Subject: Low driverless vehicle for moving racks, 200 a year

Hello,

We run mail-order warehouses and want to bring the goods to the pickers. We need a low driverless vehicle that drives under a rack, lifts it and carries it away. We would take 200 a year.

A full rack weighs up to 600 kg, with its centre of gravity up to 800 mm above the floor. It stands on four corner legs, 820 mm clear between them both ways, and its underside is 330 mm above the floor. The feet must come at least 25 mm off the floor, within 5 seconds. In narrow aisles the rack has to keep its facing while the vehicle turns beneath it.

The floor is dusty indoor concrete with edges of up to 5 mm and a 5 % ramp between halls. We want 1.4 m/s on the level. Square codes are glued to the floor and under each rack for finding the way.

Our charging bays take a vehicle up to 1,050 mm long. The docks are 48 V, up to 30 A, with two contacts 68 mm apart and 125 mm above the floor. A vehicle must work an 8-hour shift, with short stops at the dock. It may weigh 200 kg at most, for our service hoist. If a battery fails under a rack, we must be able to change it there.

People walk in these aisles. The vehicle must stop by itself for anyone ahead, even someone lying down (200 mm high), and have a stop button at both ends. ISO 3691-4 applies. People will also lean on its ends; allow 300 N.

We can pay about 14,000 euros each. The builder is a sheet-metal and welding shop. Tooling for the whole vehicle must stay under 30,000 euros, and two fitters do the assembly.

Regards,
Head of warehouse engineering

**Design reasoning**

## What the rack and the ramp ask for

I take 170 kg for the vehicle, so 770 kg laden, or 7.55 kN.

- Starting up the ramp at 0.5 m/s²: 770 × (0.49 + 0.5) = 760 N, plus about 110 N of rolling drag, makes 870 N.
- A 5 mm edge under the 200 mm drive wheels takes 0.33 of the weight on them, about 1.2 kN.
- Stopping at 0.8 m/s² down the ramp: the rack pushes forward with 600 × 1.29 = 774 N, 830 mm up with its feet off the floor.
- Dusty concrete gives a friction of perhaps 0.4.

## 330 mm of height

The load face is 300 mm high when lowered, which leaves 30 mm under the rack. A 60 mm stroke takes it to 360 mm, so the feet rise 30 mm. From the top down the stack is pad and disc 14, slewing ring with its step 31, and lift plate 15. The jacks get what is left.

## Turning between four legs

A leg's inner corner is 580 mm from the rack's centre. A square-cornered body of 712 × 952 mm would sweep 594 mm and hit it. With corners of 200 mm radius the bumper sweeps 520 mm. The drive axle passes under the disc's centre, so the vehicle turns about the rack's middle, and the turntable turns back by the same angle.

## Choices weighed

| Choice | Option | Verdict |
|---|---|---|
| Grip | Rigid wheels and casters | At the ramp's foot the drive wheels hang 355 × tan 1.43° = 9 mm clear |
| | Sprung drive wheels | 870 N at 0.4 needs 2.2 kN on them; the empty vehicle weighs only 1.67 kN, so the springs would lift it |
| | **Rockers** | The wheels' share grows with the load |
| Lift | One central column | Stands where the cameras must look down and up |
| | Three jacks, three servos | Two more servos with brakes, and a third twin drive |
| | **Three jacks, one servo, a chain** | Level by mechanics, and cheapest |
| Covers | Injection moulded | A mould for the 830 mm hood alone exceeds the tool budget |
| | **Vacuum formed ends and hood, flat sheet sides** | Cheap tools suit 200 a year |

## Rockers that load the drive wheels

Each rocker has its pivot 130 mm behind the axle and a rear caster 225 mm behind the pivot. The body stands on the two pivots and two front casters. The drive wheels carry 225/485 of the weight, about 1.75 kN each laden, and together grip with 1.4 kN. In a stop down the ramp they still carry 225/485 × (7.55 − 0.774 × 830 / 355) = 2.7 kN and grip with 1.1 kN; the stop takes 770 × 1.29 − 110 = 880 N. Each caster carries 1.0 kN and is rated for 400 kg.

Three degrees of rock each way let a drive wheel stand 12 mm above or below the casters; the ramp needs 9. A 20 mm pin, held at both ends, carries 2.8 kN. Even with all of that at the middle of its 48 mm span it sees 42 MPa, and C45 yields at about 300. Polyurethane buffers end the travel.

## Lifting level with one servo

The jacks stand on a 400 mm circle, each with a 20 × 5 ball screw. The servo turns the front screw through 2:1 gears, and an 05B chain takes the rear two along. Four guide rods take side loads only. Ball screws run backwards, so the servo has a brake.

## What each axis needs and has

| Axis | Needs | Has |
|---|---|---|
| Each wheel | 44 Nm for the ramp start, 60 Nm over an edge | 2.4 Nm × 20 × 0.9 = 43 Nm rated, 100 peak; reducer rated 50 Nm, its bearings 4 kN |
| Lift | 6.3 kN: rack and lifted parts | 4.8 Nm × 2 × 0.85 × 2π / 5 mm = 10 kN, at 15 mm/s |
| Turntable | 236 Nm: a 0.95 m square rack (90 kg m²) to 75°/s in 0.5 s | 260 Nm rated, through 40:1 and 6:1 |

## Pieces, materials and processes

The builder's own trade sets most of these. A steel lift plate and load disc would add about 33 kg and break the 200 kg limit, so both are aluminium.

| Pieces | Material | Process and what it asks |
|---|---|---|
| Base plate, rails, ribs, cheeks | S355, 8 and 10 mm | Laser cut with tabs, welded; jack and guide seats faced afterwards |
| Caster arches, rear panels | S235, 8 and 5 mm | Laser cut, bent |
| Rockers | S355 | Laser cut, bored for the reducer, welded; the pivot boss is reamed last |
| Wheel | S355 hub, TPU tread | Turned, tread moulded on |
| Jack case, feet, tubes, caps, guide posts | 6061-T6 | Milled or turned |
| Rams | C45 | Turned |
| Gears | 42CrMo4 | Turned, hobbed |
| Lift plate, load disc | 6061-T6, 15 and 12 mm | Laser cut, then drilled |
| Drive tray, side panels | 5052 | Laser cut; the tray has one bend |
| Hood, aprons, skirts | ABS, 3 mm | Vacuum formed, routed; the 4° lean is the draft |
| Lenses | Acrylic, 3 mm | Vacuum formed, sawn |

Servos, reducers, ball screws, slewing ring, casters, chain, battery and most of the electronics are bought.

## Seeing people, and stopping

A safety scanner looks out of the front window 150 mm above the floor. With 1.25° of tilt its plane is between 109 and 191 mm at the end of a 1.9 m field, so it meets a person lying down. Past the ramp's crest it runs up to 0.05 × 1,900 = 95 mm higher and can miss them. With the front wheels on the crest the plane starts 154 mm high and climbs by up to 72 mm per metre, so it meets a person lying down only within (200 − 154) / 0.072 = 640 mm, which is 570 mm from the bumper. From 2 m before a crest until its last wheels are over it, the vehicle therefore keeps to 0.6 m/s. With 0.43 s for the response it then stops in 0.6² / 1.6 + 0.6 × 0.43 = 0.48 m. From 1.4 m/s the vehicle stops in 1.4² / 1.6 = 1.23 m. Bumper strips all round and stop buttons at both ends also go to the safety relay. Each side strip plugs into the end of a bumper and shares its input, so it needs no lead of its own. A drum under the disc's rim stays inside the hood throughout the stroke, with a 4 mm seam, so fingers can't reach the gear.

Two cameras stand back to back in the middle. They read the floor code through the base plate and the rack's code through a pane in the disc.

## Power and cables

The 48 V, 30 Ah pack holds 1.44 kWh, an average of 180 W over eight hours; dock stops at 30 A add to that. The dock contacts are dead until the vehicle is docked. The 48 V pair runs along one side and most signal cables along the other. The cables of turn motor and home switch hang in loops with slack for the stroke.

## Assembly and service

1. Weld, ream, face and coat the chassis.
2. Fit the buffers and the chain tensioner, pinned back, then rockers, reducers, motors, wheels and casters.
3. Fit the switchgear at the rear and the cameras while the middle is open, then guide posts and jacks. Set the rams to one height, join the chain and release its tensioner.
4. Fit the other electronics and the cables.
5. Lay on the lift plate with its ring and motor, then screw it to rods and rams where they stand.
6. Fit battery, disc, side panels with their bumper strips, hood and the pre-built end covers, whose bumpers slide onto the strips' plugs.

To change the battery, take off the rear cover and the hatch, four screws each, unplug the pack and undo its two screws. It slides out backward, even under a rack.

## Check against the brief

| Target | Verdict |
|---|---|
| 600 kg | Met by drives and lift: 1.75 of 4 kN on each wheel's bearings, 6.3 of 10 kN to lift; frame and lift plate still need a strength sum, and the whole vehicle to be tested |
| Under 330 mm, between legs at 820 mm | Met: 300 high, 762 wide with side strips, 520 swept radius |
| Feet 25 mm up in 5 s | Met: 30 mm; 60 mm of stroke in 4 s plus ramps |
| Rack keeps its facing | Met: the turntable turns back at 11°/s of a possible 75, so the rack itself stands still |
| 5 % ramp | Met for a centred load: stopping takes 0.88 of 1.1 kN of grip; 870 N is just above rated thrust, for the start only |
| 5 mm edges | To be tested: 1.2 of 1.4 kN of grip, and 60 Nm for a moment on a reducer rated 50; its maker must confirm that peak, or a larger one goes in |
| 1.4 m/s | Met: 1.4 of a possible 1.57 |
| Codes on floor and racks | A camera for each; we must ask for the codes' size, and try them under dust |
| Length 1,050 mm | Met: 952 |
| 200 kg | 170 estimated; to be weighed |
| 48 V dock, contacts | Met: 68 apart, 125 high; charging relay rated 40 A for the 30 |
| 8-hour shift | To be tested |
| Battery change under a rack | Met: the pack is 250 wide, its way out between the panels 280 |
| Stop for people ahead; stop buttons | Layout meets it on the level, and past a crest at 0.6 m/s: 0.48 of 0.57 m; response time and ISO 3691-4 to be tested |
| 300 N on the ends | Met over the hood's steel beams (110 MPa; DC01 yields from 140); bare ABS to be tested |
| 14,000 euros, 30,000 of tools | Not costed; one lift servo, laser-cut weldments and vacuum forming serve both, but parts and tools must be priced before release |
| Two fitters, 200 a year | Not shown; the assembly has to be timed |

Weak spots, and what must still change:

- Nothing scans behind or to the sides. The vehicle reverses only onto its dock, at 0.1 m/s. A turn can hit someone beside it, so bumper strips run along the sides too, and turns on the spot keep the corners to the same 0.1 m/s. At 520 mm radius that is 11°/s, or about 8 s for a quarter turn. The strips make it 712 + 2 × 25 = 762 mm wide.
- If the load's centre lies more than about 80 mm behind the axle, a ramp start lifts the front casters, and the body leans back onto its buffers. Ramp starts must be gentler; tests with off-centre racks must settle how gentle, and up to what offset that helps.
- One brake holds all three screws, the rear two through the chain. A broken chain would let them run back, and the rack's feet would drop 30 mm to the floor. Even the servo's full 4.8 × 2 = 9.6 Nm, on a sprocket of 30.6 mm radius, pulls the chain with only 0.31 kN, and an 05B breaks at 4.4 kN. A switch in the tensioner stops lift and vehicle when the shoe reaches the end of its travel, as it does once the chain breaks or has worn by 1.6 %. It can't prevent the drop, so the risk assessment to ISO 3691-4 must settle whether one brake is enough; if not, each rear screw needs its own.
- From the full 1.57 m/s, stopping takes 1.54 m. The scanner sits 0.07 m behind the bumper's front, so its 1.9 m field leaves only 0.18 s for the response. The drives are therefore limited to 1.4 m/s, which leaves (1.9 − 0.07 − 1.23) / 1.4 = 0.43 s.

The ramp start is still open, and the model you will see next has no limit for it yet. We can't release it for building until the tests with off-centre racks have settled that.

design.py (build123d, millimetres) builds the pieces and their assembly, and ends with product, the parts list, where each made piece names the folder of its shop programs. Its other words: bodies: what moves as one, the first standing still; joins: how the copies of a body hold; joints: a tree, each at 0 in the pose drawn; stops: copies that meet at the end of a range; couples: gears, screws, belts and cables; rolls: how it runs on the floor; cables: drawn only; order: each copy with the way it comes from, and how far; show: about six seconds of the product at work; along: threaded on before the wire is fixed; carries: the load of its use; yearly: how many are made in a year; spec: the ratings, loads, sizes and flows of such a product; drives: what moves each axis; tools: tool points with their payload. Part 1 of 4:

FILE: design.py
"""Rack-lifting guided vehicle: two drive wheels on rockers, four casters, three chained ball-screw jacks and a turntable.

z is up, the front is toward -y, and the origin lies on the floor under the middle of the drive axle.
"""

import functools
import math

from build123d import *


def sin(degrees):
    return math.sin(math.radians(degrees))


def cos(degrees):
    return math.cos(math.radians(degrees))


def tan(degrees):
    return math.tan(math.radians(degrees))


def ring(count, diameter, start=0):
    """Points on a bolt circle."""
    return [(diameter / 2 * cos(start + 360 * k / count), diameter / 2 * sin(start + 360 * k / count)) for k in range(count)]


def four(x, y):
    """The corners of a rectangle about the origin."""
    return [(x, y), (-x, y), (-x, -y), (x, -y)]


def on(places, points, z=0):
    """A place for each point of a pattern, in each of the given frames."""
    return [place * Pos(x, y, z) for place in places for x, y in points]


HERE, ABOUT, FLIP = Location(), Rot(0, 0, 180), Rot(180, 0, 0)
LEAD_IN = 0.5
EDGE_BREAK = 0.3  # chamfer on the cut edges of base plate, side panels and load disc that a hand meets; it is machined but not drawn
PITCH = {3: 0.5, 4: 0.7, 5: 0.8, 6: 1, 8: 1.25, 10: 1.5, 12: 1.75}
FREE = {3: 3.4, 4: 4.5, 5: 5.5, 6: 6.6, 8: 9, 10: 11}  # clearance holes, ISO 273
SINK = 2.24  # countersink over thread diameter, ISO 10642

# ---- Covers
WIDTH, LENGTH, CORNER = 712, 904, 200  # foot of the black skirt
CLEARANCE, LEAN, WALL, BOND = 25, 4, 3, 0.2
WHITE = WALL + BOND  # the white covers lie on the skirt
SKIRT_END, SEAM, PANEL_H = 266, 1, 235
HOOD_TOP, HOOD_EDGE, SHOULDER, APRON_SEAM = 287, 255, 30, 417
SKIRT_TOP, SKIRT_LAP = HOOD_EDGE - SEAM, 236  # the skirt lies behind the apron as far as this x, and nowhere behind the hood
APRON_FOOT, APRON_Z, APRON_SLOPE = 220, 72, 40
WINDOW, WINDOW_Z, WINDOW_RIM = (195, 97, 9), 173, 3
NOTCH, NOTCH_X = (250, 25, 6), 35  # in the skirt, behind the buttons
BUTTON_PITCH, BUTTON_Z, BUTTON_HOLE, BEZEL, BEZEL_T = 65, 244, 12.2, (36, 18, 5), 2
STOP_X, STOP_HOLE, STOP_FLANGE = 135, 22.5, 29  # IEC 60947-5-1 hole
STOP_PLATE, BUTTON_PLATE, BACKING_T = (38, 27, 3), (240, 27, 3), 3  # they spread a palm's blow behind the aprons
LIGHT = [(132, 68, 6), (331, 68, 12), (322, 179, 18), (255, 152, 150)]  # x, z and radius at each corner of a light
LENS, LENS_END = (130, 60, 181), 328  # inner end, lower and upper edge of a lens
BUMPER_Z, BUMPER_H, BUMPER_T, BUMPER_WRAP, BUMPER_TAIL = 44, 32, 25, 85, (-132, 46, 11)  # it stands 12 beyond the stop button
SIDE_STRIP = (2 * (SKIRT_END - SEAM), 6, 20)  # as long as a side panel; diameter and length of the plug that joins it to a bumper
VENT, VENT_AT, VENT_PITCH, VENTS = (70, 5), (140, 130), 12, 6
POST_T, POST_H, POST_FOOT, POST_TAB, POST_TAB_X = 10, 200, 30, 12, -22  # cover posts
POST_SCREWS, POST_THREAD, POST_Y, POST_ANGLE = (50, 185), 11, 205, 10
COVER_HOLE = 7  # wide enough for the weldment's tolerance
BEAM_L, BEAM_W, BEAM_H = 380, 30, 18  # under each end of the hood
CORNER_X, CORNER_Y = WIDTH / 2 - CORNER, LENGTH / 2 - CORNER
SIDE_X = CORNER_X + math.sqrt(CORNER**2 - (SKIRT_END - CORNER_Y) ** 2)

# ---- Chassis
BASE_T, BASE_GAP, TAB, TAB_PLAY = 8, 6, (40, 6), 0.25
DECK = CLEARANCE + BASE_T
RAIL_X, RAIL_T, RAIL_TAB = 264, 10, 205
RAIL_END, RAIL_NOSE, RAIL_LOW, RAIL_CREST, RAIL_HIGH = 275, 340, 122, 210, 162  # the nose is welded on a front caster arch
RAIL_ARCH, RAIL_ARCH_Z, RAIL_WINDOW, RAIL_WINDOW_AT = 132, 110, (80, 50, 12), (140, 135)
SLING_HOLE, SLING_AT, SLING_EAR = 22, (250, 215), (228, 240)  # four, for hooks, once the hood is off; their ears stand above rockers and cables
RIB_T, RIB_H, RIB_Y, RIB_TAB, RIB_GATE, RIB_GATE_X = 8, 60, (-264, -136, 162), 215, (24, 14), 72
WHEEL_NOTCH, ARM_NOTCH, CAMERA_HOLE = (280, 180), (252, 96), 100
SEAT_CUT, SEAT_RIM, NUT_HOLE = 1, 1, 28  # the seats of jacks and guides are faced in one plane after welding
SEAT_Z = DECK - SEAT_CUT

# ---- Drive units, along z outward from the rocker's inner face
WHEEL_D, WHEEL_W, TRACK, TREAD_T, TREAD_CROWN, TREAD_LAND = 200, 50, 620, 7, 1, 5
AXLE_Z = WHEEL_D / 2
BRACKET_T, BRACKET_R, BRACKET_GAP, BRACKET_END, BRACKET_TIP = 12, 64, 4, 24, 25
WHEEL_IN = TRACK / 2 - WHEEL_W / 2 - RAIL_X - BRACKET_GAP
REDUCER_D, REDUCER_FLANGE, REDUCER_BOLTS, REDUCER_BACK, OUTPUT_Z = 90, 120, ring(8, 106, 22.5), -59, 54
WHEEL_MOTOR, WHEEL_MOTOR_L, MOTOR_SHAFT, WHEEL_MOTOR_BOLTS = 80, 145, 19, ring(4, 90, 45)  # 80 frame, 70 spigot
HUB_D, HUB_RIM, HUB_WEB, HUB_BORE, HUB_BOLTS = WHEEL_D - 2 * TREAD_T, 6, 8, 32, ring(6, 48)
HUB_SEAT = OUTPUT_Z - WHEEL_IN
HUB = ([(HUB_D, 0, WHEEL_W)],
       [(HUB_D - 2 * HUB_RIM, 0, HUB_SEAT), (HUB_BORE, HUB_SEAT, HUB_SEAT + HUB_WEB), (HUB_D - 2 * HUB_RIM, HUB_SEAT + HUB_WEB, WHEEL_W)])

# ---- Suspension: each drive bracket is a rocker, with a drive wheel ahead of its pivot and a rear caster behind it
# The body stands on the two front casters and the two pivots, so the drive wheels bear half of the weight: 470 N each empty, 1830 N with 600 kg, and a caster 1000 N.
# Laden, with the load's centre 800 high, 0.5 m/s2 up a 5 % slope needs a friction of 0.2, and a stop at 0.8 m/s2 down it 0.33; a dusty floor has 0.4.
# Starting over a 5 mm edge needs 1200 N of the 1400 that 0.4 gives, and a turn on the spot 160 Nm of the motors' rated 267.
PIVOT_Y, PIVOT_Z, PIVOT_D, PIVOT_PLAY, END_PLAY = 130, 60, 20, 0.04, 0.25
PIVOT_BUSH, BUSH_FLANGE = (23, 16.5), (30, 1.5)  # flanged wrapped bush, ISO 3547
CHEEK_GAP, CHEEK_FOOT, CHEEK_R = 48, 70, 22  # the pin is borne at both ends, by the rail and by a cheek that is welded in against a spacer
BOSS_D, BOSS_SPIGOT, BOSS_IN = 36, 30, END_PLAY + BUSH_FLANGE[1]
BOSS_L, BOSS_STEP = CHEEK_GAP - 2 * BOSS_IN, BRACKET_GAP + BRACKET_T - BOSS_IN
BOSS = ([(BOSS_SPIGOT, 0, BOSS_STEP), (BOSS_D, BOSS_STEP, BOSS_L)], [(PIVOT_BUSH[0], 0, BOSS_L)])
PIN_SPIGOT, PIN_END, PIN_THREAD = 16, CHEEK_GAP + RAIL_T + 1, 19
PIN = ([(PIN_SPIGOT - 0.02, 1 - RAIL_T, 0), (PIVOT_D - PIVOT_PLAY, 0, PIN_END)], [])
ROCK = 3  # degrees each way: a drive wheel can stand 12 above or below the casters, as at the crest or foot of a 4 degree ramp
BUFFER_D, BUFFER_H, BUFFER_X, BUFFER_Y = 40, 20, 290, (-130, 270)  # they stand on the base plate, under the rocker's nose and tail, and are only ever pressed
SOLE, SOLE_Y, SOLE_T, SOLE_NOTCH = (44, 70, 4), -13, 10, 5  # the plate that meets a buffer; it is welded into a notch in the rocker's lower edge
SOLE_Z = [round(PIVOT_Z + (abs(y - PIVOT_Y) + BUFFER_D / 2) * sin(ROCK) + (DECK + BUFFER_H - PIVOT_Z) * cos(ROCK), 1) for y in BUFFER_Y]
TAIL_END, TAIL_Z, TAIL_RISE = 384, (88, 134), 16  # the tail stands clear of the swivelling caster
SHELF, SHELF_CLIP, SHELF_TAB, SHELF_TAB_Y = (36, 50), 12, (10, 40), -10  # its reach inward and to each end of the caster's axis, its clipped corner and its tab
JACKING_AT, JACKING_L, JACKING_Z = (7, -35), 60, 54  # run down 28, it lifts the wheel 5 off the floor, and a dead vehicle rolls on its casters
WASHER_D, WASHER_T = 38, 4

# ---- Casters, heights above the floor
CASTER_X, CASTER_Y, CASTER_D, CASTER_W, CASTER_H, TRAIL, CASTER_HOLE = 220, 355, 75, 40, 105, 22, 130
CASTER_PLATE, CASTER_PLATE_T, CASTER_BOLTS = (68, 95, 8), 5, four(22.5, 37.5)  # top plate with holes at 75 x 45
ARCH_T, ARCH_W, ARCH_SPAN, ARCH_R = 8, 70, 140, 12
ARCH_POSTS, ARCH_LAMP, LAMP_THREAD = [(0, 50), (0, -50), (0, 0)], (30, -30), 8
THIN_T, THIN_R = 1.5, 1.5
PILLAR_Z, PILLAR_THREAD = CASTER_H + ARCH_T, 15
PILLAR_L = HOOD_TOP - WALL - THIN_T - PILLAR_Z
PILLAR = ([(16, 0, PILLAR_L)], [])

# ---- Lift, heights above the faced seats, but PLATE_Z above the floor
# One motor turns the front screw through a pair of gears, and a chain takes the two rear screws along.
STROKE, OVERRUN, LEAD, JACK_CIRCLE = 60, 1, 5, 400
PLATE_Z, PLATE_T, PLATE_R, PLATE_HOLE = 240, 15, 25, 190
JACK_M, JACK_TEETH, JACK_PINION_TEETH, JACK_BACKLASH = 1.5, 60, 30, 0.1
FOLD = JACK_M * (JACK_TEETH + JACK_PINION_TEETH) / 2
CASE, CASE_X, CASE_H, CASE_ROOM, CASE_POCKETS = (156, 104, 10), 24, 36, 28, (98, 54)
CASE_BOLTS, CASE_CBORE = [(CASE_X + x, y) for x, y in four(68, 42)], (11, 7)
# A foot stands on two legs and is open at both sides; the chain has 9.6 between the teeth and a leg, and goes round without the screw turning.
FOOT, FOOT_R, FOOT_POCKET, FOOT_PASSAGE, FOOT_HEEL = [(34, -53), (43, 0), (17, 61)], 10, 72, 84, -33
FOOT_BOLTS = [(23, -43), (9, 51), (-9, 51), (-23, -43)]
CHAIN_PITCH, CHAIN_ROLLER, CHAIN_H, CHAIN_W, CHAIN_Z, CHAIN_GATE = 8, 5, 7.1, 8.6, 7.5, (12, 14)  # ISO 606, 05B-1
SPROCKET_TEETH, SPROCKET_TIP, SPROCKET_T, SPROCKET_Z, SPROCKET_HUB = 24, 64.7, 2.8, 3, 28
CHAIN_R = CHAIN_PITCH / sin(180 / SPROCKET_TEETH) / 2
# A sprung shoe pushes the slack run in, and a fixed guide ahead of it keeps that run straight through the rib and the case.
# With the shoe pinned back, the 156 links have 11 of slack for joining; the rest of its travel takes up 20, which is 1.6 % of wear.
CHAIN_GUIDE_D, CHAIN_GUIDE_T, CHAIN_GUIDE_S = 32, 12, 112  # the last is its place along the run
SHOE_D, SHOE_L, SHOE_S, SHOE_PUSH, SHOE_TRAVEL = 48, 60, 205, 43, (24, 64)  # how far it pushes a new chain in, and the least and the most that it can
TENSIONER, TENSIONER_WALL, TENSIONER_LUG, TENSIONER_BOLTS, SHOE_PEG = (56, 66, 13.5), 1.2, (14, 4), [(18, 73), (-18, 73)], 6
TENSIONER_PORT = (0, 63)  # socket of its switch, which opens when the shoe reaches the end of its travel
TUBE_SPIGOT, THRUST_Z, THRUST_HOLE, TUBE_BOLTS, TUBE_VENT_Z = 44, 34, 29, ring(4, 56, 45), 73
SERVO, SERVO_SPIGOT, SERVO_BOLTS, SERVO_SHAFT, LIFT_MOTOR_L = 60, 50, ring(4, 70, 45), 14, 165  # 60 frame
GEAR_Z, GEAR_W, GEAR_BORE, GEAR_HUB, PINION_HUB = 13, 13, 12, (20, 8), (26, 7)
GEAR_NUT, GEAR_KEY_Z, GEAR_KEY_L, PINION_KEY_L = (21, 7.6), 5, 25, 16
# An end screw holds the pinion against the shaft's shoulder. Should it work loose, its head meets the base plate with 7 of the teeth's 13 still in mesh.
END_WASHER, END_GAP, END_THREAD = (20, 5.3, 2), 0.5, 12.5  # centre hole DIN 332 DS M5
SLEEVE = ([(GEAR_HUB[0], 0, THRUST_Z - GEAR_Z)], [(GEAR_BORE, 0, THRUST_Z - GEAR_Z)])
THRUST = (15, 35, 11)  # bearing 7202
NUT_Z, NUT_D, NUT_FLANGE, NUT_L, NUT_BOLTS = 68, 36, (58, 10), 51, ring(4, 47, 45)  # DIN 69051 nut 20 x 5; only the four holes in use are drawn
RAM_Z, RAM_D, PISTON_L, RAM_BOLTS, TOMMY_D = NUT_Z + NUT_FLANGE[1], 45, 22, [(12, 0), (-12, 0)], 6
RAM_L, RAM_BORE, SCREW_TOP = PLATE_Z - SEAT_Z - RAM_Z, (22, 107), 182
RAM = ([(NUT_FLANGE[0], 0, PISTON_L), (RAM_D, PISTON_L, RAM_L)], [(NUT_D, 0, 43), (RAM_BORE[0], 43, RAM_BORE[1])])
CAP_Z, CAP_SPIGOT, CAP_L, CAP_SCREWS, WIPER = RAM_Z + PISTON_L + STROKE + OVERRUN, 12, 18, (60, 180, 300), (53, 5)
TUBE_D, TUBE_BORE, TUBE_TOP, SHOULDER_Z = 68, 60, CAP_Z + CAP_SPIGOT, THRUST_Z + 2 * THRUST[2]
TUBE = ([(TUBE_SPIGOT - 0.04, THRUST_Z + 0.2, CASE_H), (TUBE_D, CASE_H, TUBE_TOP)],
        [(THRUST[1], THRUST_Z + 0.2, SHOULDER_Z), (THRUST_HOLE, SHOULDER_Z, SHOULDER_Z + 4), (TUBE_BORE, SHOULDER_Z + 4, TUBE_TOP)])
CAP = ([(TUBE_BORE - 0.1, 0, CAP_SPIGOT), (TUBE_D, CAP_SPIGOT, CAP_L)], [(RAM_D + 1, 0, CAP_L - WIPER[1]), (WIPER[0], CAP_L - WIPER[1], CAP_L)])
# The screws keep the plate level and the guides take side loads only, so their bushes are short: 0.1 of play, once pressed in, lets a rod lean 4 in 1000.
BUSH_BORE, BUSH_D, BUSH_L, BUSH_PRESS, SLIDE_PLAY = 25, 32, 25, 0.08, 0.15
BUSH = ([(BUSH_D + BUSH_PRESS, 0, BUSH_L)], [(BUSH_BORE, 0, BUSH_L)])
GUIDE_X, GUIDE_Y, GUIDE_D, GUIDE_L, GUIDE_PILOT, GUIDE_BOLTS = 195, 200, 50, PLATE_Z - SEAT_Z - OVERRUN, 12, ring(3, 34, 90)
GUIDE = ([(GUIDE_PILOT - 0.3, -5, 0), (GUIDE_D, 0, GUIDE_L)], [(27, 80, GUIDE_L - BUSH_L), (BUSH_D, GUIDE_L - BUSH_L, GUIDE_L)])
ROD_L, ROD_PILOT, ROD_FLOAT = 120, 16, 18  # the rods stand in their bushes when the plate is laid on; one locates it, and three float until they are screwed
LIMITS, SWITCH_GAP = (89, 145), 1  # heights of the two limit switches, which see the rod's end
ROD = ([(BUSH_BORE - SLIDE_PLAY, -ROD_L, 0), (ROD_PILOT - 0.03, 0, PLATE_T - 1)], [])
PLATE = (2 * (GUIDE_X + PLATE_R), 2 * (GUIDE_Y + PLATE_R), PLATE_R)

# ---- Turntable
DISC_D, DISC_T, PAD_T, DISC_Z, PAD_RIM = 650, 12, 2, 286, 2
DISC_HOLE, PAD_HOLE, PANE_D, PANE_T = 100, 20, 130, 3
# A drum hangs flush from the disc's rim and stays inside the hood over the whole stroke: no gap opens, and the seam is too narrow for a finger.
DRUM_T, DRUM_Z, HOOD_GAP = 4, 215, 4
HOOD_HOLE = DISC_D + 2 * HOOD_GAP
TURN_M, RING_TEETH, TURN_TEETH, TURN_BACKLASH, TURN_ANGLE = 3, 120, 20, 0.2, 216
RING_Z, RACE_H, RING_BORE, RACE_D = PLATE_Z + PLATE_T, 28, 256, 302
INNER_CIRCLE, DOWEL_ANGLE = 276, 75
INNER_BOLTS, OUTER_BOLTS, RING_DOWELS = ring(12, INNER_CIRCLE), ring(12, 328, 15), ring(2, INNER_CIRCLE, DOWEL_ANGLE)
# One dowel is pressed into the lift plate and places the ring. The other clocks it, shut in between the ring's blind hole and a blind slot
# in the plate; the slot points at the first dowel and takes up 1 each way in the distance between them.
DOWEL_D, DOWEL_L = 8, 20  # ISO 2338
DOWEL_SEAT, DOWEL_SLOT, DOWEL_SLOT_DEPTH = DOWEL_D - 0.02, (DOWEL_D + 2, DOWEL_D + 0.04), DOWEL_L // 2
TURN_CENTRES = TURN_M * (RING_TEETH + TURN_TEETH) / 2
TURN_XY = (TURN_CENTRES * cos(TURN_ANGLE), TURN_CENTRES * sin(TURN_ANGLE))
TURN_Z, TURN_HUB, TURN_W, TURN_BORE, TURN_RECESS = 244, (44, 13), 27, 25, (34, 6)
TURN_L, TURN_KEY_L = TURN_HUB[1] + TURN_W, 32  # the key's flank bears 48 MPa at rated torque, and 96 at the peak
TURN_BOLTS, TURN_PILOT = four(30, 30), SERVO_SPIGOT  # the H7 pilot takes the tooth force
HOME_XY = ring(1, 224, -50)[0]
KEYS = {GEAR_BORE: (4, 1.8, 4), SERVO_SHAFT: (5, 2.3, 5), MOTOR_SHAFT: (6, 2.8, 6), TURN_BORE: (8, 3.3, 7)}  # DIN 6885: width, depth in the hub, height

# ---- Carriers for the electrics
BRIDGE_T, BRIDGE_W, BRIDGE_SPAN, BRIDGE_H, BRIDGE_FOOT, BRIDGE_R = 4, 80, 120, 132, 92, 4
BRIDGE_BOLTS, CAMERA_BOLTS = four(25, 82), four(12, 44)
TRAY_T, TRAY_W, TRAY_R, TRAY_H = 5, 256, 8, 195
TRAY_Y, TRAY_D, TRAY_BOLTS = -375, 104, [(10, 32), (-10, 32), (10, 85), (-10, 85)]
UNIT_X, UNIT_Y, UNIT_BOLTS = (-103, -48, 48, 103), 63, [(12, 34), (-12, -34)]
BAY, BAY_BOLTS, BAY_GAP = (200, 102), four(80, 30), 1
SCANNER_BOLTS, SCANNER_PORT, SCANNER_PORT_D = [(22, -15), (-22, -15)], (0, -25), 18
SCAN_Z, SCAN_LEVEL = 150, 18  # the scan plane above the floor and in the scanner, which hangs head down
# Two panels stand beside the battery's way out: the left carries isolator and main fuse, the right inlet and charging relay, and both the hood's rear beam.
PANEL_T, PANEL_R, PANEL_X, PANEL_Y, PANEL_TOP, PANEL_SLOT = 5, 5, (140, 210), (289, 422), 226, 5.8  # no narrower slot can be cut in the base plate
PANEL_STEP, PANEL_HEEL, PANEL_TAB_Y, PANEL_EAR = (345, 180), (175, 90), 340, (22, 10)  # cut back for the battery's plugs and for the caster; the ear bears the beam
WEB_AT, GROMMET_AT, GROMMET = (331, 155), (391, 155), (16, 22, 25, 3)  # y and z; the grommet's bore, hole, rim and lip
HATCH_SIZE, HATCH_BOLTS = (346, 70, 6), four(163, 18)  # it carries only the charging contacts, which are dead off the dock
CONTACTOR_AT, CONTACTOR_BOLTS = (190, 258), [(34, 0), (-34, 0)]
DOCK_Z, DOCK, DOCK_T, DOCK_BOLTS, DOCK_GAP = 125, (150, 54, 6), 15, four(66, 17), 2
CONTACT_AT, CONTACT_D, CONTACT_T, CONTACT_STUD, CONTACT_PORT = [(-34, 0), (34, 0)], 36, 8, 32, 38
CONTACT_NUT, LUG_T, LUG_REACH, LUG_L = 6.8, 1.5, 12.5, 14
CONTACT = ([(8, -CONTACT_STUD, 0), (CONTACT_D, 0, CONTACT_T)], [])
ISOLATOR_AT, ISOLATOR_BOLTS, KNOB_HOLE, KNOB_L = (-183, 192), [(26, 0), (-26, 0)], 36, 26
INLET_AT = (-ISOLATOR_AT[0], ISOLATOR_AT[1])  # for a hand charger; it has the isolator's holes
TAP_FUSE, TAP_FUSE_AT, TAP_THREAD = (14, 14, 30), (14, 0), 9  # its lug is screwed straight onto the isolator's tap
CONVERTER_AT, CONVERTER_BOLTS = (-186, 258), [(46, 0), (-46, 0)]
# With the rear cover and the hatch off, the battery slides out between the panels. Its two noses lie in the gates of the rear rib, and its screws stand clear of the hood.
BATTERY, BATTERY_Y, BATTERY_BOLTS, BATTERY_LUG, BATTERY_NOSE = (250, 172, 175), 260, [(100, 165), (-100, 165)], (89, 4), (22, 20, 13.5)
COMPUTER_AT, COMPUTER_BOLTS = (183, -86), [(40, 33), (-40, -33)]
BUSBAR_AT, BUSBAR_BOLTS = (138, -200), [(0, 42), (0, -42)]
DUCT_L, DUCT_W, DUCT_Z, DUCT_BACK, DUCT_LIP, DUCT_BOLTS = 220, 30, 163, 32, 14, [(40, 24), (-40, 24)]
TIE_HOLE, TIE_X, TIE_W, TIE_T = 5, (-90, 0, 90), 4.8, 1.2
BOARD_T, SPACER_H = 1.6, 8
IO_AT, IO_BOARD, IO_BOLTS = (-117, -205), (100, 96, 3), four(45, 43)
LAMP_BOARD, LAMP_BOLTS, LAMP_Z, STANDOFF_HOLE = (120, 46, 3), four(55, 18), 120, 4.2
IO_PORTS = {  # the middle of each socket
    **{name: (x, 41) for name, x in zip(["supply", "charge coil", "battery", "lower limit", "upper limit", "home"], range(-33, 38, 13))},
    **{name: (x, -41) for name, x in {"right lamp": -33, "start button": -20, "chain": -7, "brake button": 6, "left lamp": 19, "drives": 32}.items()},
    "computer": (-43, 12), "relay": (-43, -8),
}
LAMP_PORT, SOCKET_L = (0, 19), 14
LAMP_PLATE, LAMP_SCREWS = (126, 52, 3), [(x, PILLAR_Z - ARCH_T / 2 - LAMP_Z) for x in ARCH_LAMP]

# ---- Frames
SIDES = [turn * Plane.YZ.offset(RAIL_X).location * Pos(0, AXLE_Z, 0) for turn in (HERE, ABOUT)]  # left (+x), right
UNIT_FACES = [side * Pos(0, 0, BRACKET_GAP) for side in SIDES]
RAILS, ARMS = ([Plane.YZ.offset(x).location * Pos(0, AXLE_Z, 0) for x in (inner, -inner - thickness)]  # the same way round on both sides
               for inner, thickness in ((RAIL_X - RAIL_T, RAIL_T), (RAIL_X + BRACKET_GAP, BRACKET_T)))
PIVOT = (PIVOT_Y, PIVOT_Z - AXLE_Z)
PIVOTS = [side * Pos(way * PIVOT[0], PIVOT[1], 0) for side, way in zip(SIDES, (1, -1))]
CHEEKS = [pivot * Pos(0, 0, CHEEK_GAP) for pivot in PIVOTS]
BUFFERS = [Pos(way * BUFFER_X, y, DECK) for way in (1, -1) for y in BUFFER_Y]  # nose and tail, left and then right
OVER = ((1, HERE), (-1, Rot(0, 180, 0)))  # the left side's flat pieces serve the right side turned over
SOLES = [Pos(way * BUFFER_X, y, z + SOLE_T / 2) * turn for way, turn in OVER for y, z in zip(BUFFER_Y, SOLE_Z)]
SHELVES = [Pos(way * CASTER_X, CASTER_Y, CASTER_H + BRACKET_T / 2) * turn for way, turn in OVER]
CASTER_XY = four(CASTER_X, CASTER_Y)  # two at the rear, then two at the front
CASTERS = [Pos(x, y, 0) for x, y in CASTER_XY]
ARCHES = [Pos(x, y, 0) * Rot(0, 0, math.degrees(math.atan2(y + CORNER_Y, x - math.copysign(CORNER_X, x)))) for x, y in CASTER_XY[2:]]
CASTER_PLATES = CASTERS[:2] + ARCHES
PILLARS = [arch * Pos(*at, PILLAR_Z) for arch, at in zip(ARCHES, ARCH_POSTS)]
PILLAR_X, PILLAR_Y = PILLARS[1].position.X, -PILLARS[1].position.Y
HOOD_BOLTS, BEAM_Z = four(PILLAR_X, PILLAR_Y), PILLAR_Z + PILLAR_L
ANTENNAS = [arch * Pos(*ARCH_POSTS[2], PILLAR_Z) for arch in ARCHES]
JACK_XY = ring(3, JACK_CIRCLE, -90)
JACKS = [Pos(x, y, SEAT_Z) * Rot(0, 0, 120 * k) for k, (x, y) in enumerate(JACK_XY)]  # front, left, right; y points to the centre
LIFT_MOTOR = JACKS[0] * Pos(FOLD, 0, CASE_H)
JACK_PINION = JACKS[0] * Pos(FOLD, 0, GEAR_Z) * Rot(0, 0, 180 / JACK_PINION_TEETH)
CHAIN_RUNS = [Rot(0, 0, 90 + way * 30) * Pos(0, way * CHAIN_R) for way in (1, -1)]  # where each run leaves a sprocket, along its x axis
SLACK_RUN = JACKS[0] * CHAIN_RUNS[0] * Pos(0, 0, SEAT_CUT)  # from the front jack to the right one; y points outward
CHAIN_GUIDE = SLACK_RUN * Pos(CHAIN_GUIDE_S, -(CHAIN_H + CHAIN_GUIDE_D) / 2)
SHOE, TENSIONER_AT = (SLACK_RUN * Pos(SHOE_S, (CHAIN_H + SHOE_D) / 2 - push) for push in (SHOE_PUSH, SHOE_TRAVEL[0]))
GUIDES = [Pos(x, y, SEAT_Z) * Rot(0, 0, 180 if y > 0 else 0) for x, y in four(GUIDE_X, GUIDE_Y)]
LIMIT_SWITCHES = [GUIDES[3] * Plane(origin=(0, BUSH_BORE / 2 + SWITCH_GAP, z), x_dir=(1, 0, 0), z_dir=(0, 1, 0)).location for z in LIMITS]
TURN_MOTOR = Pos(*TURN_XY, PLATE_Z)
TURN_PINION = Pos(*TURN_XY, TURN_Z) * Rot(0, 0, 180 / TURN_TEETH)
HOME_SWITCH = Pos(*HOME_XY, DISC_Z - 8 - SWITCH_GAP) * FLIP
TRAY = Pos(0, TRAY_Y, DECK)
UPRIGHT = Plane.XZ.location * Pos(0, -DECK, 0)  # outer face of a tray's wall; y is the height above the floor
BAY_AT = TRAY * UPRIGHT * Pos(0, WINDOW_Z, 0)
SCANNER_IN_BAY = Pos(0, SCAN_Z + SCAN_LEVEL - WINDOW_Z, 0) * ABOUT
SCANNER_AT = BAY_AT * SCANNER_IN_BAY
REAR = ABOUT * Plane.XZ.offset(PANEL_Y[1]).location  # the panels' rear faces; y is the height above the floor
HATCH = REAR * Pos(0, DOCK_Z, 0)
DOCK_AT = HATCH * Pos(0, 0, PANEL_T)
ISOLATOR, INLET = (REAR * Pos(*at, -PANEL_T) * Rot(0, 180, 0) * Rot(0, 0, 90) for at in (ISOLATOR_AT, INLET_AT))
(FUSE, CHARGING_RELAY), GROMMETS = ([turn * Plane.YZ.offset(PANEL_X[0] + PANEL_T).location * Pos(way * y, z) for way, turn in ((1, HERE), (-1, ABOUT))]
                                    for y, z in (WEB_AT, GROMMET_AT))
CONVERTER = Pos(*CONVERTER_AT, DECK)
UNITS = [TRAY * Pos(x, UNIT_Y, TRAY_T) for x in UNIT_X]  # the safety relay, two twin servo drives and the braking resistor
CONTACTOR = Pos(*CONTACTOR_AT, DECK)
PACK, COMPUTER, BUSBAR, IO = Pos(0, BATTERY_Y, DECK), Pos(*COMPUTER_AT, DECK), Pos(*BUSBAR_AT, DECK), Pos(*IO_AT, DECK + SPACER_H)
CAMERAS = [Pos(0, 0, DECK + BRIDGE_H), Pos(0, 0, DECK + BRIDGE_H - BRIDGE_T) * Rot(0, 180, 0)]
DUCTS = [side * Pos(0, DUCT_Z - AXLE_Z, -RAIL_T) for side in SIDES]
LAMP_FACE = Plane.YZ.offset(ARCH_W / 2).location * Pos(0, LAMP_Z, 0)
LAMPS = [arch * LAMP_FACE for arch in ARCHES]
INSIDE = WALL / cos(LEAN) + BASE_T * tan(LEAN)  # from the skirt's foot to its inner face at the base plate's top
POST_REACH = math.sqrt((CORNER - INSIDE) ** 2 - (POST_T / 2) ** 2)
SIDE_POSTS = [turn * Pos(SIDE_X - INSIDE, y, DECK) for turn in (HERE, ABOUT) for y in (POST_Y, -POST_Y)]
CORNER_POSTS = [turn * Pos(way * CORNER_X, -CORNER_Y, DECK) * Rot(0, 0, -90 + way * (90 - POST_ANGLE)) * Pos(POST_REACH, 0, 0)
                for turn in (HERE, ABOUT) for way in (1, -1)]
POSTS = SIDE_POSTS + CORNER_POSTS
POST_FACES = [Plane(origin=(-h * tan(LEAN), 0, h), x_dir=(0, 1, 0), z_dir=(cos(LEAN), 0, sin(LEAN))).location for h in POST_SCREWS]
SKIRT_HOLES = [post * face * Pos(0, 0, CORNER - INSIDE - POST_REACH + WALL) for post in CORNER_POSTS for face in POST_FACES]
SIDE_PANEL = Plane(origin=(SIDE_X - WALL / cos(LEAN), 0, CLEARANCE), x_dir=(0, 1, 0), z_dir=(cos(LEAN), 0, sin(LEAN))).location


def front(x, z, out=WHITE):
    """A place on the flat front of the covers, its z axis pointing outward."""
    return Plane(origin=(x, (z - CLEARANCE) * tan(LEAN) - LENGTH / 2 - out, z), x_dir=(1, 0, 0), z_dir=(0, -cos(LEAN), sin(LEAN))).location


BUTTONS = [front(k * BUTTON_PITCH, BUTTON_Z) for k in (-1, 0, 1)]
STOPS = [turn * front(STOP_X, BUTTON_Z) for turn in (HERE, ABOUT)]
BACKINGS = [front(NOTCH_X, BUTTON_Z) * Pos(0, 0, -WALL - BACKING_T), STOPS[1] * Pos(0, 0, -WALL - BACKING_T)]

# Tapped holes of the base plate, by thread
BASE_TAPS = {
    3: on([IO], IO_BOLTS),
    4: on([COMPUTER], COMPUTER_BOLTS) + on([BUSBAR], BUSBAR_BOLTS) + on([CONVERTER], CONVERTER_BOLTS) + on([CONTACTOR], CONTACTOR_BOLTS),
    5: on([HERE], BRIDGE_BOLTS) + on([TRAY], TRAY_BOLTS) + on([TENSIONER_AT], TENSIONER_BOLTS),
    6: on(JACKS[:1], CASE_BOLTS) + on(JACKS[1:], FOOT_BOLTS) + on([PACK], BATTERY_BOLTS),
    8: [CHAIN_GUIDE] + BUFFERS,
}


# ================================================================ Shared features
LOW = (Align.CENTER, Align.CENTER, Align.MIN)
HIGH = (Align.CENTER, Align.CENTER, Align.MAX)


def plan(places):
    """Where places lie, seen from above."""
    return [(place.position.X, place.position.Y) for place in places]


def half_section(outside, inside, edge=LEAD_IN):
    """(r, z) round a turned piece, given as steps (diameter, from, to); each outer corner gets a lead-in chamfer."""
    bottom, top = outside[0][1], outside[-1][2]
    bore = [(d / 2, z) for d, *ends in inside for z in ends]
    if not inside or inside[0][1] > bottom:
        bore = [(0, bottom), (0, inside[0][1] if inside else top)] + bore
    if inside and inside[-1][2] < top:
        bore += [(0, inside[-1][2]), (0, top)]
    sharp = [Vector(d / 2, z) for d, *ends in outside for z in ends] + [Vector(p) for p in reversed(bore)]
    points = []
    for before, here, after in zip(sharp[-1:] + sharp, sharp, sharp[1:] + sharp[:1]):
        if edge and here.X > 0 and (here - before).cross(after - here).Z > 0:
            points += [here + (other - here).normalized() * edge for other in (before, after)]
        else:
            points.append(here)
    return [(p.X, p.Y) for p in points]


def lathe_sketch(outside, inside=(), edge=LEAD_IN):
    with BuildSketch(Plane.XZ) as sketch:
        Polygon(*half_section(outside, inside, edge), align=None)
    return sketch.sketch


def strip_sketch(plane, corners, thickness, radius):
    """The section of bent sheet, from the corners of its middle line."""
    with BuildSketch(plane) as sketch:
        with BuildLine():
            FilletPolyline(*corners, radius=radius + thickness / 2)
        trace(line_width=thickness)
    return sketch.sketch


def gear_sketch(module, teeth, backlash, z=0):
    """Involute teeth of 20 degrees, the first one on +x."""
    pitch = module * teeth / 2
    base, root, tip = pitch * cos(20), pitch - 1.25 * module, pitch + module

    def flank(r, middle, side):
        roll = math.acos(min(base / r, 1))
        half = (math.pi * module - backlash) / (4 * pitch) + tan(20) - math.radians(20) - math.tan(roll) + roll
        return Vector(r * math.cos(middle + side * half), r * math.sin(middle + side * half))

    start, step = max(base, root), 2 * math.pi / teeth
    radii = [start + (tip - start) * (k / 5) ** 1.5 for k in range(6)]
    edges = []
    for middle in (k * step for k in range(teeth)):
        for side in (-1, 1):
            edges.append(Edge.make_spline([flank(r, middle, side) for r in radii]))
            if start > root:
                edges.append(Edge.make_line(flank(root, middle, side), flank(start, middle, side)))
        edges.append(Edge.make_three_point_arc(flank(tip, middle, -1), flank(tip, middle, 0), flank(tip, middle, 1)))
        edges.append(Edge.make_three_point_arc(flank(root, middle, 1), flank(root, middle + step / 2, 0), flank(root, middle + step, -1)))
    with BuildSketch(Plane.XY.offset(z)) as sketch:
        add(Face(Wire(edges)))
    return sketch.sketch


def holes(points, diameter):
    """Through holes along z."""
    with Locations(*points):
        Hole(diameter / 2)


def bores(places, diameter, depth):
    """Holes that run down the z axis of each place."""
    with Locations(*places):
        Cylinder(diameter / 2, depth, align=HIGH, mode=Mode.SUBTRACT)


def tapped(places, thread, depth):
    """Blind threads, drilled three pitches deeper."""
    bores(places, thread, depth)
    bores(places, round(thread - PITCH[thread] + 0.01, 1), depth + 3 * PITCH[thread])


def countersunk(places, thread, depth):
    with Locations(*places):
        CounterSinkHole(FREE[thread] / 2, SINK * thread / 2, depth, 90)


def keyway(bore, length):
    width, depth, _ = KEYS[bore]
    Box(bore / 2 + depth, width, length, align=(Align.MIN, Align.CENTER, Align.MIN), mode=Mode.SUBTRACT)


def radial(angle, radius, z):
    """A place on a cylinder, its z axis pointing outward."""
    return Rot(0, 0, angle) * Pos(radius, 0, z) * Rot(0, 90, 0)


# ================================================================ Chassis
def case_outline():
    with BuildSketch() as outline:
        with Locations((CASE_X, 0)):
            RectangleRounded(*CASE)
    return outline.sketch


def foot_outline():
    with BuildSketch() as outline:
        Polygon(*FOOT, *[(-x, y) for x, y in reversed(FOOT)], align=None)
        fillet(outline.vertices(), FOOT_R)
    return outline.sketch


def seats():
    """The outlines of the faced seats for the jack case, the two jack feet and the four guide posts."""
    shapes = [offset(outline, SEAT_RIM, mode=Mode.PRIVATE) for outline in (case_outline(), foot_outline(), foot_outline())]
    with BuildSketch() as sketch:
        for jack, shape in zip(JACKS, shapes):
            with Locations(Pos(0, 0, -SEAT_Z) * jack):
                add(shape)
        with Locations(*plan(GUIDES)):
            Circle(GUIDE_D / 2 + SEAT_RIM)
    return sketch.sketch


def base_blank():
    with BuildPart() as plate:
        with BuildSketch():
            RectangleRounded(WIDTH - 2 * BASE_GAP, LENGTH - 2 * BASE_GAP, CORNER - BASE_GAP)
            with Locations((WIDTH / 2, 0), (-WIDTH / 2, 0)):
                RectangleRounded(WIDTH - 2 * WHEEL_NOTCH[0], WHEEL_NOTCH[1], 8, mode=Mode.SUBTRACT)
                RectangleRounded(WIDTH - 2 * ARM_NOTCH[0], ARM_NOTCH[1], 8, mode=Mode.SUBTRACT)
            with Locations(*JACK_XY):
                Circle(NUT_HOLE / 2, mode=Mode.SUBTRACT)
            with Locations(*CASTER_XY):
                Circle(CASTER_HOLE / 2, mode=Mode.SUBTRACT)
            Circle(CAMERA_HOLE / 2, mode=Mode.SUBTRACT)
            with Locations(*four(RAIL_X - RAIL_T / 2, RAIL_TAB), *plan(on(CHEEKS, [(0, 0)], RAIL_T / 2))):
                Rectangle(RAIL_T + TAB_PLAY, TAB[0] + TAB_PLAY, mode=Mode.SUBTRACT)
            with Locations(*[(x, y) for x in (-RIB_TAB, RIB_TAB) for y in RIB_Y]):
                Rectangle(TAB[0] + TAB_PLAY, RIB_T + TAB_PLAY, mode=Mode.SUBTRACT)
            with Locations(*[post * Pos(POST_TAB_X, 0, -DECK) for post in POSTS]):
                Rectangle(POST_TAB + TAB_PLAY, POST_T + TAB_PLAY, mode=Mode.SUBTRACT)
            with Locations(*[(way * (PANEL_X[0] + PANEL_T / 2), PANEL_TAB_Y) for way in (1, -1)]):
                Rectangle(PANEL_SLOT, TAB[0] + TAB_PLAY, mode=Mode.SUBTRACT)
        extrude(amount=BASE_T)
    return plate.part


def make_base_plate():
    faced = Pos(0, 0, BASE_T) * seats()
    with BuildPart() as plate:
        add(base_blank())
        extrude(faced, -SEAT_CUT, mode=Mode.SUBTRACT)
        holes(plan(GUIDES), GUIDE_PILOT)
        countersunk([Pos(x, y, 0) * FLIP for x, y in plan(on(GUIDES, GUIDE_BOLTS))], 8, BASE_T)
        for thread, places in BASE_TAPS.items():
            holes(plan(places), thread)
    return plate.part


def make_side_rail():
    foot, arch = DECK - AXLE_Z, PILLAR_Z - AXLE_Z
    ear = SLING_EAR[1] - AXLE_Z
    end = [(RAIL_END, foot), (RAIL_END, ear), (SLING_EAR[0], ear), (RAIL_CREST, foot + RAIL_HIGH)]
    nose = [end[0], (RAIL_END, arch), (RAIL_NOSE, arch), (RAIL_NOSE, arch + 15), (RAIL_END, foot + RAIL_LOW), *end[1:]]
    with BuildPart() as rail:
        with BuildSketch() as outline:
            Polygon(*end, *[(-x, y) for x, y in reversed(nose)], align=None)
            fillet(outline.vertices().filter_by(lambda v: v.Y > foot + 1 and (v.Y > arch + 1 or abs(v.X) < RAIL_END + 1)), 8)
            with Locations((0, RAIL_ARCH_Z - AXLE_Z - RAIL_ARCH)):  # the arch in which the reducer swings
                SlotOverall(3 * RAIL_ARCH, RAIL_ARCH, rotation=90, mode=Mode.SUBTRACT)
            for way in (1, -1):
                with Locations((way * RAIL_WINDOW_AT[0], RAIL_WINDOW_AT[1] - AXLE_Z)):
                    RectangleRounded(*RAIL_WINDOW, mode=Mode.SUBTRACT)
                with Locations((way * SLING_AT[0], SLING_AT[1] - AXLE_Z)):
                    Circle(SLING_HOLE / 2, mode=Mode.SUBTRACT)
                with Locations((way * RAIL_TAB, foot)):
                    Rectangle(*TAB, align=(Align.CENTER, Align.MAX))
        extrude(amount=RAIL_T)
        holes([PIVOT], PIN_SPIGOT)
        holes([(x, y + DUCT_Z - AXLE_Z) for x, y in DUCT_BOLTS], 4)
    return rail.part


def make_pivot_cheek():
    foot = DECK - PIVOT_Z
    with BuildPart() as cheek:
        with BuildSketch() as outline:
            Polygon((-CHEEK_FOOT / 2, foot), (CHEEK_FOOT / 2, foot), (CHEEK_R, CHEEK_R), (-CHEEK_R, CHEEK_R), align=None)
            fillet(outline.vertices().group_by(Axis.Y)[-1], CHEEK_R)
            with Locations((0, foot)):
                Rectangle(*TAB, align=(Align.CENTER, Align.MAX))
        extrude(amount=RAIL_T)
        Hole(PIVOT_D / 2)
    return cheek.part


def make_cross_rib():
    with BuildPart() as rib:
        with BuildSketch():
            Rectangle(2 * (RAIL_X - RAIL_T), RIB_H, align=(Align.CENTER, Align.MIN))
            with Locations((RIB_TAB, 0), (-RIB_TAB, 0)):
                Rectangle(*TAB, align=(Align.CENTER, Align.MAX))
            with Locations((RIB_GATE_X, 0), (-RIB_GATE_X, 0)):  # for the chain, or the battery's noses
                RectangleRounded(RIB_GATE[0], 2 * RIB_GATE[1], 1, mode=Mode.SUBTRACT)
        extrude(amount=RIB_T)
    return rib.part


def make_caster_arch():
    leg, top = (ARCH_SPAN + ARCH_T) / 2, CASTER_H + ARCH_T / 2
    with BuildPart() as arch:
        extrude(strip_sketch(Plane.YZ, [(-leg, DECK), (-leg, top), (leg, top), (leg, DECK)], ARCH_T, ARCH_R), ARCH_W / 2, both=True)
        holes(CASTER_BOLTS, 8)
        countersunk([Pos(x, y, CASTER_H) * FLIP for x, y in ARCH_POSTS], 5, ARCH_T)
        tapped(on([LAMP_FACE], LAMP_SCREWS), 4, LAMP_THREAD)
    return arch.part


# ================================================================ Drive units and their suspension
def bracket_blank():
    waist, (low, high) = BRACKET_R * sin(45) - 1, (z - AXLE_Z for z in TAIL_Z)
    soles = [(y + SOLE_Y, z + SOLE_T - AXLE_Z) for y, z in zip(BUFFER_Y, SOLE_Z)]  # the middle of each sole's upper face
    nose, tail = ([(x + way * (SOLE[1] / 2 + 8), y - SOLE_NOTCH) for way in (-1, 1)] for x, y in soles)
    heel, tip = (PIVOT[0], PIVOT[1] - BRACKET_END), (nose[0][0], nose[0][1] + BRACKET_TIP)
    with BuildPart() as blank:
        with BuildSketch() as outline:
            Polygon(*nose, (0, -waist), (heel[0] - BRACKET_END, heel[1] + 2), (heel[0] + BRACKET_END, heel[1]), *tail,
                    (tail[1][0] + TAIL_RISE, low), (TAIL_END, low), (TAIL_END, high), (0, waist), tip, align=None)
            fillet(outline.vertices().filter_by(lambda v: abs(v.X) > BRACKET_R), 6)
            Circle(BRACKET_R)
            fillet(outline.vertices().filter_by(lambda v: abs(math.hypot(v.X, v.Y) - BRACKET_R) < 0.01), 20)
            with Locations(PIVOT):
                Circle(BOSS_SPIGOT / 2 + 0.15, mode=Mode.SUBTRACT)
            Circle(REDUCER_D / 2, mode=Mode.SUBTRACT)  # H7, for the reducer's spigot
            with Locations(*soles):
                Rectangle(SOLE[1] + TAB_PLAY, SOLE_T, align=(Align.CENTER, Align.MAX), mode=Mode.SUBTRACT)
            with Locations((CASTER_Y + SHELF_TAB_Y, CASTER_H + BRACKET_T / 2 - AXLE_Z)):
                Rectangle(SHELF_TAB[1] + TAB_PLAY, BRACKET_T + TAB_PLAY, mode=Mode.SUBTRACT)
        extrude(amount=BRACKET_T)
    return blank.part


def make_drive_bracket():
    with BuildPart() as bracket:
        add(bracket_blank())
        chamfer(bracket.edges().filter_by(GeomType.CIRCLE).filter_by(lambda e: abs(e.radius - REDUCER_D / 2) < 0.01), LEAD_IN)
        holes(REDUCER_BOLTS, FREE[6])
    return bracket.part


def make_pivot_boss():
    with BuildPart() as boss:
        revolve(lathe_sketch(*BOSS), Axis.Z)
    return boss.part


def make_pivot_pin():
    """A screw draws its shoulder against the rail; the outer thread takes a puller."""
    with BuildPart() as pin:
        revolve(lathe_sketch(*PIN), Axis.Z)
        tapped([Pos(0, 0, 1 - RAIL_T) * FLIP, Pos(0, 0, PIN_END)], 8, PIN_THREAD)
    return pin.part


def make_caster_shelf():
    """Its tab goes through the rocker's tail, and it is welded above, below and through the slot."""
    (inward, half), edge = SHELF, RAIL_X + BRACKET_GAP - CASTER_X
    with BuildPart() as shelf:
        with BuildSketch() as outline:
            Polygon((-inward, -half), (edge, -half), (edge, TAIL_END - CASTER_Y - 4), (edge - SHELF_CLIP, half), (-inward, half), align=None)
            fillet(outline.vertices().filter_by(lambda v: v.X < edge - 1), 6)
            with Locations((edge, SHELF_TAB_Y)):
                Rectangle(*SHELF_TAB, align=(Align.MIN, Align.CENTER))
        extrude(amount=BRACKET_T / 2, both=True)
        holes(CASTER_BOLTS, 8)
    return shelf.part


def make_rocker_sole():
    """The thread takes the jacking screw at the rocker's nose, and stays empty at its tail."""
    with BuildPart() as sole:
        with BuildSketch() as outline:
            with Locations((0, SOLE_Y)):
                Rectangle(*SOLE[:2])
            fillet(outline.vertices().group_by(Axis.X)[-1], SOLE[2])
        extrude(amount=SOLE_T / 2, both=True)
        holes([JACKING_AT], 8)
    return sole.part


def make_stop_washer():
    with BuildPart() as washer:
        Cylinder(WASHER_D / 2, WASHER_T, align=LOW)
        Hole(FREE[8] / 2)
    return washer.part


def make_wheel_hub():
    with BuildPart() as hub:
        revolve(lathe_sketch(*HUB), Axis.Z)
        holes(HUB_BOLTS, FREE[8])
    return hub.part


def make_tread():
    with BuildPart() as tread:
        with BuildSketch(Plane.XZ) as section:
            Polygon((HUB_D / 2, LEAD_IN), (WHEEL_D / 2 - TREAD_CROWN, LEAD_IN),
                    (WHEEL_D / 2, (WHEEL_W - TREAD_LAND) / 2), (WHEEL_D / 2, (WHEEL_W + TREAD_LAND) / 2),
                    (WHEEL_D / 2 - TREAD_CROWN, WHEEL_W - LEAD_IN), (HUB_D / 2, WHEEL_W - LEAD_IN), align=None)
            fillet(section.vertices().group_by(Axis.X)[1], 3)
        revolve(axis=Axis.Z)
    return tread.part


# ================================================================ Lift
def gear_room():
    """The pocket for a jack's two gears."""
    large, small = (d / 2 for d in CASE_POCKETS)
    turn = math.degrees(math.acos((large - small) / FOLD))
    touch = [(large * cos(turn), large * sin(turn)), (FOLD + small * cos(turn), small * sin(turn))]
    with BuildSketch() as room:
        Circle(large)
        with Locations((FOLD, 0)):
            Circle(small)
        Polygon(*[(x, -y) for x, y in touch], *reversed(touch), align=None)
    return room.sketch


def case_gates():
    with BuildSketch() as gates:
        with Locations(*[run * Pos(CASE[1] / 2, 0) for run in CHAIN_RUNS]):
            SlotCenterToCenter(CASE[1], CHAIN_GATE[0])
    return gates.sketch


def foot_passage():
    """What lies between a foot's two legs."""
    with BuildSketch() as passage:
        with Locations((0, FOOT_HEEL)):
            Rectangle(2 * FOOT_PASSAGE, FOOT_PASSAGE / 2 + 1 - FOOT_HEEL, align=(Align.CENTER, Align.MIN))
        Circle(FOOT_PASSAGE / 2)
    return passage.sketch


def jack_base(outline, room, passage, bolts):
    """A block that carries a jack's tube, with a room underneath and a passage for the chain."""
    top = Pos(0, 0, CASE_H)
    with BuildPart() as base:
        extrude(outline, CASE_H, dir=(0, 0, 1))
        extrude(room, CASE_ROOM, dir=(0, 0, 1), mode=Mode.SUBTRACT)
        extrude(passage, CHAIN_GATE[1], dir=(0, 0, 1), mode=Mode.SUBTRACT)
        bores([top], TUBE_SPIGOT, CASE_H - THRUST_Z)
        chamfer(base.faces().sort_by(Axis.Z)[-1].inner_wires()[0].edges(), LEAD_IN)
        holes([(0, 0)], THRUST_HOLE)
        countersunk([place * FLIP for place in on([HERE], TUBE_BOLTS, CASE_ROOM)], 6, CASE_H - CASE_ROOM)
        holes(bolts, FREE[6])
        bores(on([top], bolts), *CASE_CBORE)
    return base.part

def make_jack_case():
    with BuildPart() as case:
        add(jack_base(case_outline(), gear_room(), case_gates(), CASE_BOLTS))
        holes([(FOLD, 0)], SERVO_SPIGOT)
        chamfer(case.faces().sort_by(Axis.Z)[-1].edges().filter_by(GeomType.CIRCLE).filter_by(lambda e: abs(e.radius - SERVO_SPIGOT / 2) < 0.01), LEAD_IN)
        tapped(on([Pos(FOLD, 0, CASE_H)], SERVO_BOLTS), 5, 11)
    return case.part


def make_jack_foot():
    with BuildSketch() as room:
        Circle(FOOT_POCKET / 2)
    with BuildPart() as foot:
        add(jack_base(foot_outline(), room.sketch, foot_passage(), FOOT_BOLTS))
    return foot.part


def make_sprocket_sleeve():
    """It takes the gear's place on each rear screw."""
    with BuildPart() as sleeve:
        revolve(lathe_sketch(*SLEEVE), Axis.Z)
        keyway(GEAR_BORE, THRUST_Z - GEAR_Z)
    return sleeve.part


def make_chain_guide():
    with BuildPart() as guide:
        Cylinder(CHAIN_GUIDE_D / 2, CHAIN_GUIDE_T, align=LOW)
        Hole(FREE[8] / 2)
    return guide.part


TUBE_PORTS = [radial(angle, TUBE_D / 2, CAP_Z + CAP_SPIGOT / 2) for angle in CAP_SCREWS] + [radial(180, TUBE_D / 2, TUBE_VENT_Z)]  # three screws and a vent


def make_jack_tube():
    with BuildPart() as tube:
        revolve(lathe_sketch(*TUBE), Axis.Z)
        tapped([place * FLIP for place in on([HERE], TUBE_BOLTS, CASE_H)], 6, 14)
        bores(TUBE_PORTS, FREE[5], 6)
    return tube.part


def make_jack_cap():
    with BuildPart() as cap:
        revolve(lathe_sketch(*CAP), Axis.Z)
        bores([radial(angle, TUBE_BORE / 2, CAP_SPIGOT / 2) for angle in CAP_SCREWS], 5, 10)
    return cap.part


TOMMY_HOLE = radial(90, RAM_D / 2, RAM_L - 12)  # a bar in it turns the ram under its holes in the plate, and holds it


def make_ram():
    with BuildPart() as ram:
        revolve(lathe_sketch(*RAM), Axis.Z)
        tapped([place * FLIP for place in on([HERE], NUT_BOLTS)], 6, 12)
        tapped(on([HERE], RAM_BOLTS, RAM_L), 8, 12)
        bores([TOMMY_HOLE], TOMMY_D, RAM_D)
    return ram.part


def make_jack_gear():
    with BuildPart() as gear:
        extrude(gear_sketch(JACK_M, JACK_TEETH, JACK_BACKLASH), GEAR_W)
        Cylinder(GEAR_HUB[0] / 2, GEAR_W + GEAR_HUB[1], align=LOW)
        Hole(GEAR_BORE / 2)
        chamfer(gear.edges().filter_by(GeomType.CIRCLE).filter_by(lambda e: e.radius < GEAR_BORE / 2 + 1), LEAD_IN)
        keyway(GEAR_BORE, GEAR_W + GEAR_HUB[1])
    return gear.part


def make_jack_pinion():
    with BuildPart() as pinion:
        extrude(gear_sketch(JACK_M, JACK_PINION_TEETH, JACK_BACKLASH), GEAR_W)
        Cylinder(PINION_HUB[0] / 2, GEAR_W + PINION_HUB[1], align=LOW)
        Hole(SERVO_SHAFT / 2)
        chamfer(pinion.edges().filter_by(GeomType.CIRCLE).filter_by(lambda e: e.radius < SERVO_SHAFT / 2 + 1), LEAD_IN)
        keyway(SERVO_SHAFT, GEAR_W + PINION_HUB[1])
    return pinion.part


LIMIT_HOLES = [radial(90, GUIDE_D / 2, z) for z in LIMITS]  # M8 x 1; in the three posts without switches they stay open as vents


def make_guide_post():
    with BuildPart() as post:
        revolve(lathe_sketch(*GUIDE), Axis.Z)
        tapped([place * FLIP for place in on([HERE], GUIDE_BOLTS)], 8, 20)
        bores(LIMIT_HOLES, 8, GUIDE_D / 2)
    return post.part


def make_bush():
    with BuildPart() as bush:
        revolve(lathe_sketch(*BUSH), Axis.Z)
    return bush.part


def make_guide_rod():
    with BuildPart() as rod:
        revolve(lathe_sketch(*ROD), Axis.Z)
        tapped([Pos(0, 0, PLATE_T - 1)], 8, 18)
    return rod.part


def dowel_slot():
    with BuildSketch(Plane.XY.offset(PLATE_T)) as slot:
        with Locations(RING_DOWELS[1]):
            SlotOverall(*DOWEL_SLOT, rotation=DOWEL_ANGLE)
    return slot.sketch


def make_lift_plate():
    with BuildPart() as plate:
        with BuildSketch():
            RectangleRounded(*PLATE)
            Circle(PLATE_HOLE / 2, mode=Mode.SUBTRACT)
        extrude(amount=PLATE_T)
        holes(plan(GUIDES[3:]), ROD_PILOT)
        holes(plan(GUIDES[:3]), ROD_FLOAT)
        holes(plan(on(JACKS, RAM_BOLTS)), FREE[8])
        holes(INNER_BOLTS, 8)
        holes(RING_DOWELS[:1], DOWEL_SEAT)
        extrude(dowel_slot(), -DOWEL_SLOT_DEPTH, mode=Mode.SUBTRACT)
        holes([TURN_XY], TURN_PILOT)
        countersunk(on([Pos(*TURN_XY, PLATE_T)], TURN_BOLTS), 6, PLATE_T)
        holes([HOME_XY], 8)
    return plate.part


# ================================================================ Turntable
def make_turn_pinion():
    with BuildPart() as pinion:
        extrude(gear_sketch(TURN_M, TURN_TEETH, TURN_BACKLASH, TURN_HUB[1]), TURN_W)
        Cylinder(TURN_HUB[0] / 2, TURN_HUB[1], align=LOW)
        bores([Pos(0, 0, TURN_L)], *TURN_RECESS)
        chamfer(pinion.faces().sort_by(Axis.Z)[-1].inner_wires()[0].edges(), LEAD_IN)
        Hole(TURN_BORE / 2)
        chamfer(pinion.edges().filter_by(GeomType.CIRCLE).filter_by(lambda e: e.radius < TURN_BORE / 2 + 1), LEAD_IN)
        keyway(TURN_BORE, TURN_L)
    return pinion.part


def make_disc_drum():
    with BuildPart() as drum:
        Cylinder(DISC_D / 2, DISC_Z - DRUM_Z, align=LOW)
        Hole(DISC_D / 2 - DRUM_T)
    return drum.part


def make_disc_pane():
    """It closes the disc's hole over the rack camera."""
    with BuildPart() as pane:
        Cylinder(PANE_D / 2, PANE_T, align=LOW)
    return pane.part


def make_load_disc():
    with BuildPart() as disc:
        Cylinder(DISC_D / 2, DISC_T, align=LOW)
        Hole(DISC_HOLE / 2)
        countersunk(on([HERE], OUTER_BOLTS, DISC_T), 8, DISC_T)
        holes([HOME_XY], 8)  # the home flag
    return disc.part


def make_disc_pad():
    with BuildPart() as pad:
        Cylinder(DISC_D / 2 - PAD_RIM, PAD_T, align=LOW)
        Hole(DISC_HOLE / 2 + PAD_RIM)
        holes(OUTER_BOLTS, PAD_HOLE)
    return pad.part


# ================================================================ Carriers for the electrics
def make_camera_bridge():
    leg, low, high = (BRIDGE_SPAN + BRIDGE_T) / 2, BRIDGE_T / 2, BRIDGE_H - BRIDGE_T / 2
    line = [(-BRIDGE_FOOT, low), (-leg, low), (-leg, high), (leg, high), (leg, low), (BRIDGE_FOOT, low)]
    with BuildPart() as bridge:
        extrude(strip_sketch(Plane.YZ, line, BRIDGE_T, BRIDGE_R), BRIDGE_W / 2, both=True)
        holes(BRIDGE_BOLTS, FREE[5])
        holes(CAMERA_BOLTS, 4)
    return bridge.part


def tray_sketch(depth):
    return strip_sketch(Plane.YZ, [(depth, TRAY_T / 2), (TRAY_T / 2, TRAY_T / 2), (TRAY_T / 2, TRAY_H)], TRAY_T, TRAY_R)


def on_wall(centre, points):
    return on([UPRIGHT * Pos(*centre, 0)], points)


TRAY_FLOOR_TAPS = plan(on([Pos(x, UNIT_Y, 0) for x in UNIT_X], UNIT_BOLTS))
SCANNER_HOLES, SCANNER_WAY = (plan(on([SCANNER_IN_BAY], points)) for points in (SCANNER_BOLTS, [SCANNER_PORT]))


def make_drive_tray():
    with BuildPart() as tray:
        extrude(tray_sketch(TRAY_D), TRAY_W / 2, both=True)
        holes(TRAY_BOLTS, FREE[5])
        holes(TRAY_FLOOR_TAPS, 4)
        bores(on_wall((0, WINDOW_Z), BAY_BOLTS), 4, TRAY_T)
        bores(on_wall((0, WINDOW_Z), SCANNER_HOLES), FREE[4], TRAY_T)
        bores(on_wall((0, WINDOW_Z), SCANNER_WAY), SCANNER_PORT_D, TRAY_T)
    return tray.part
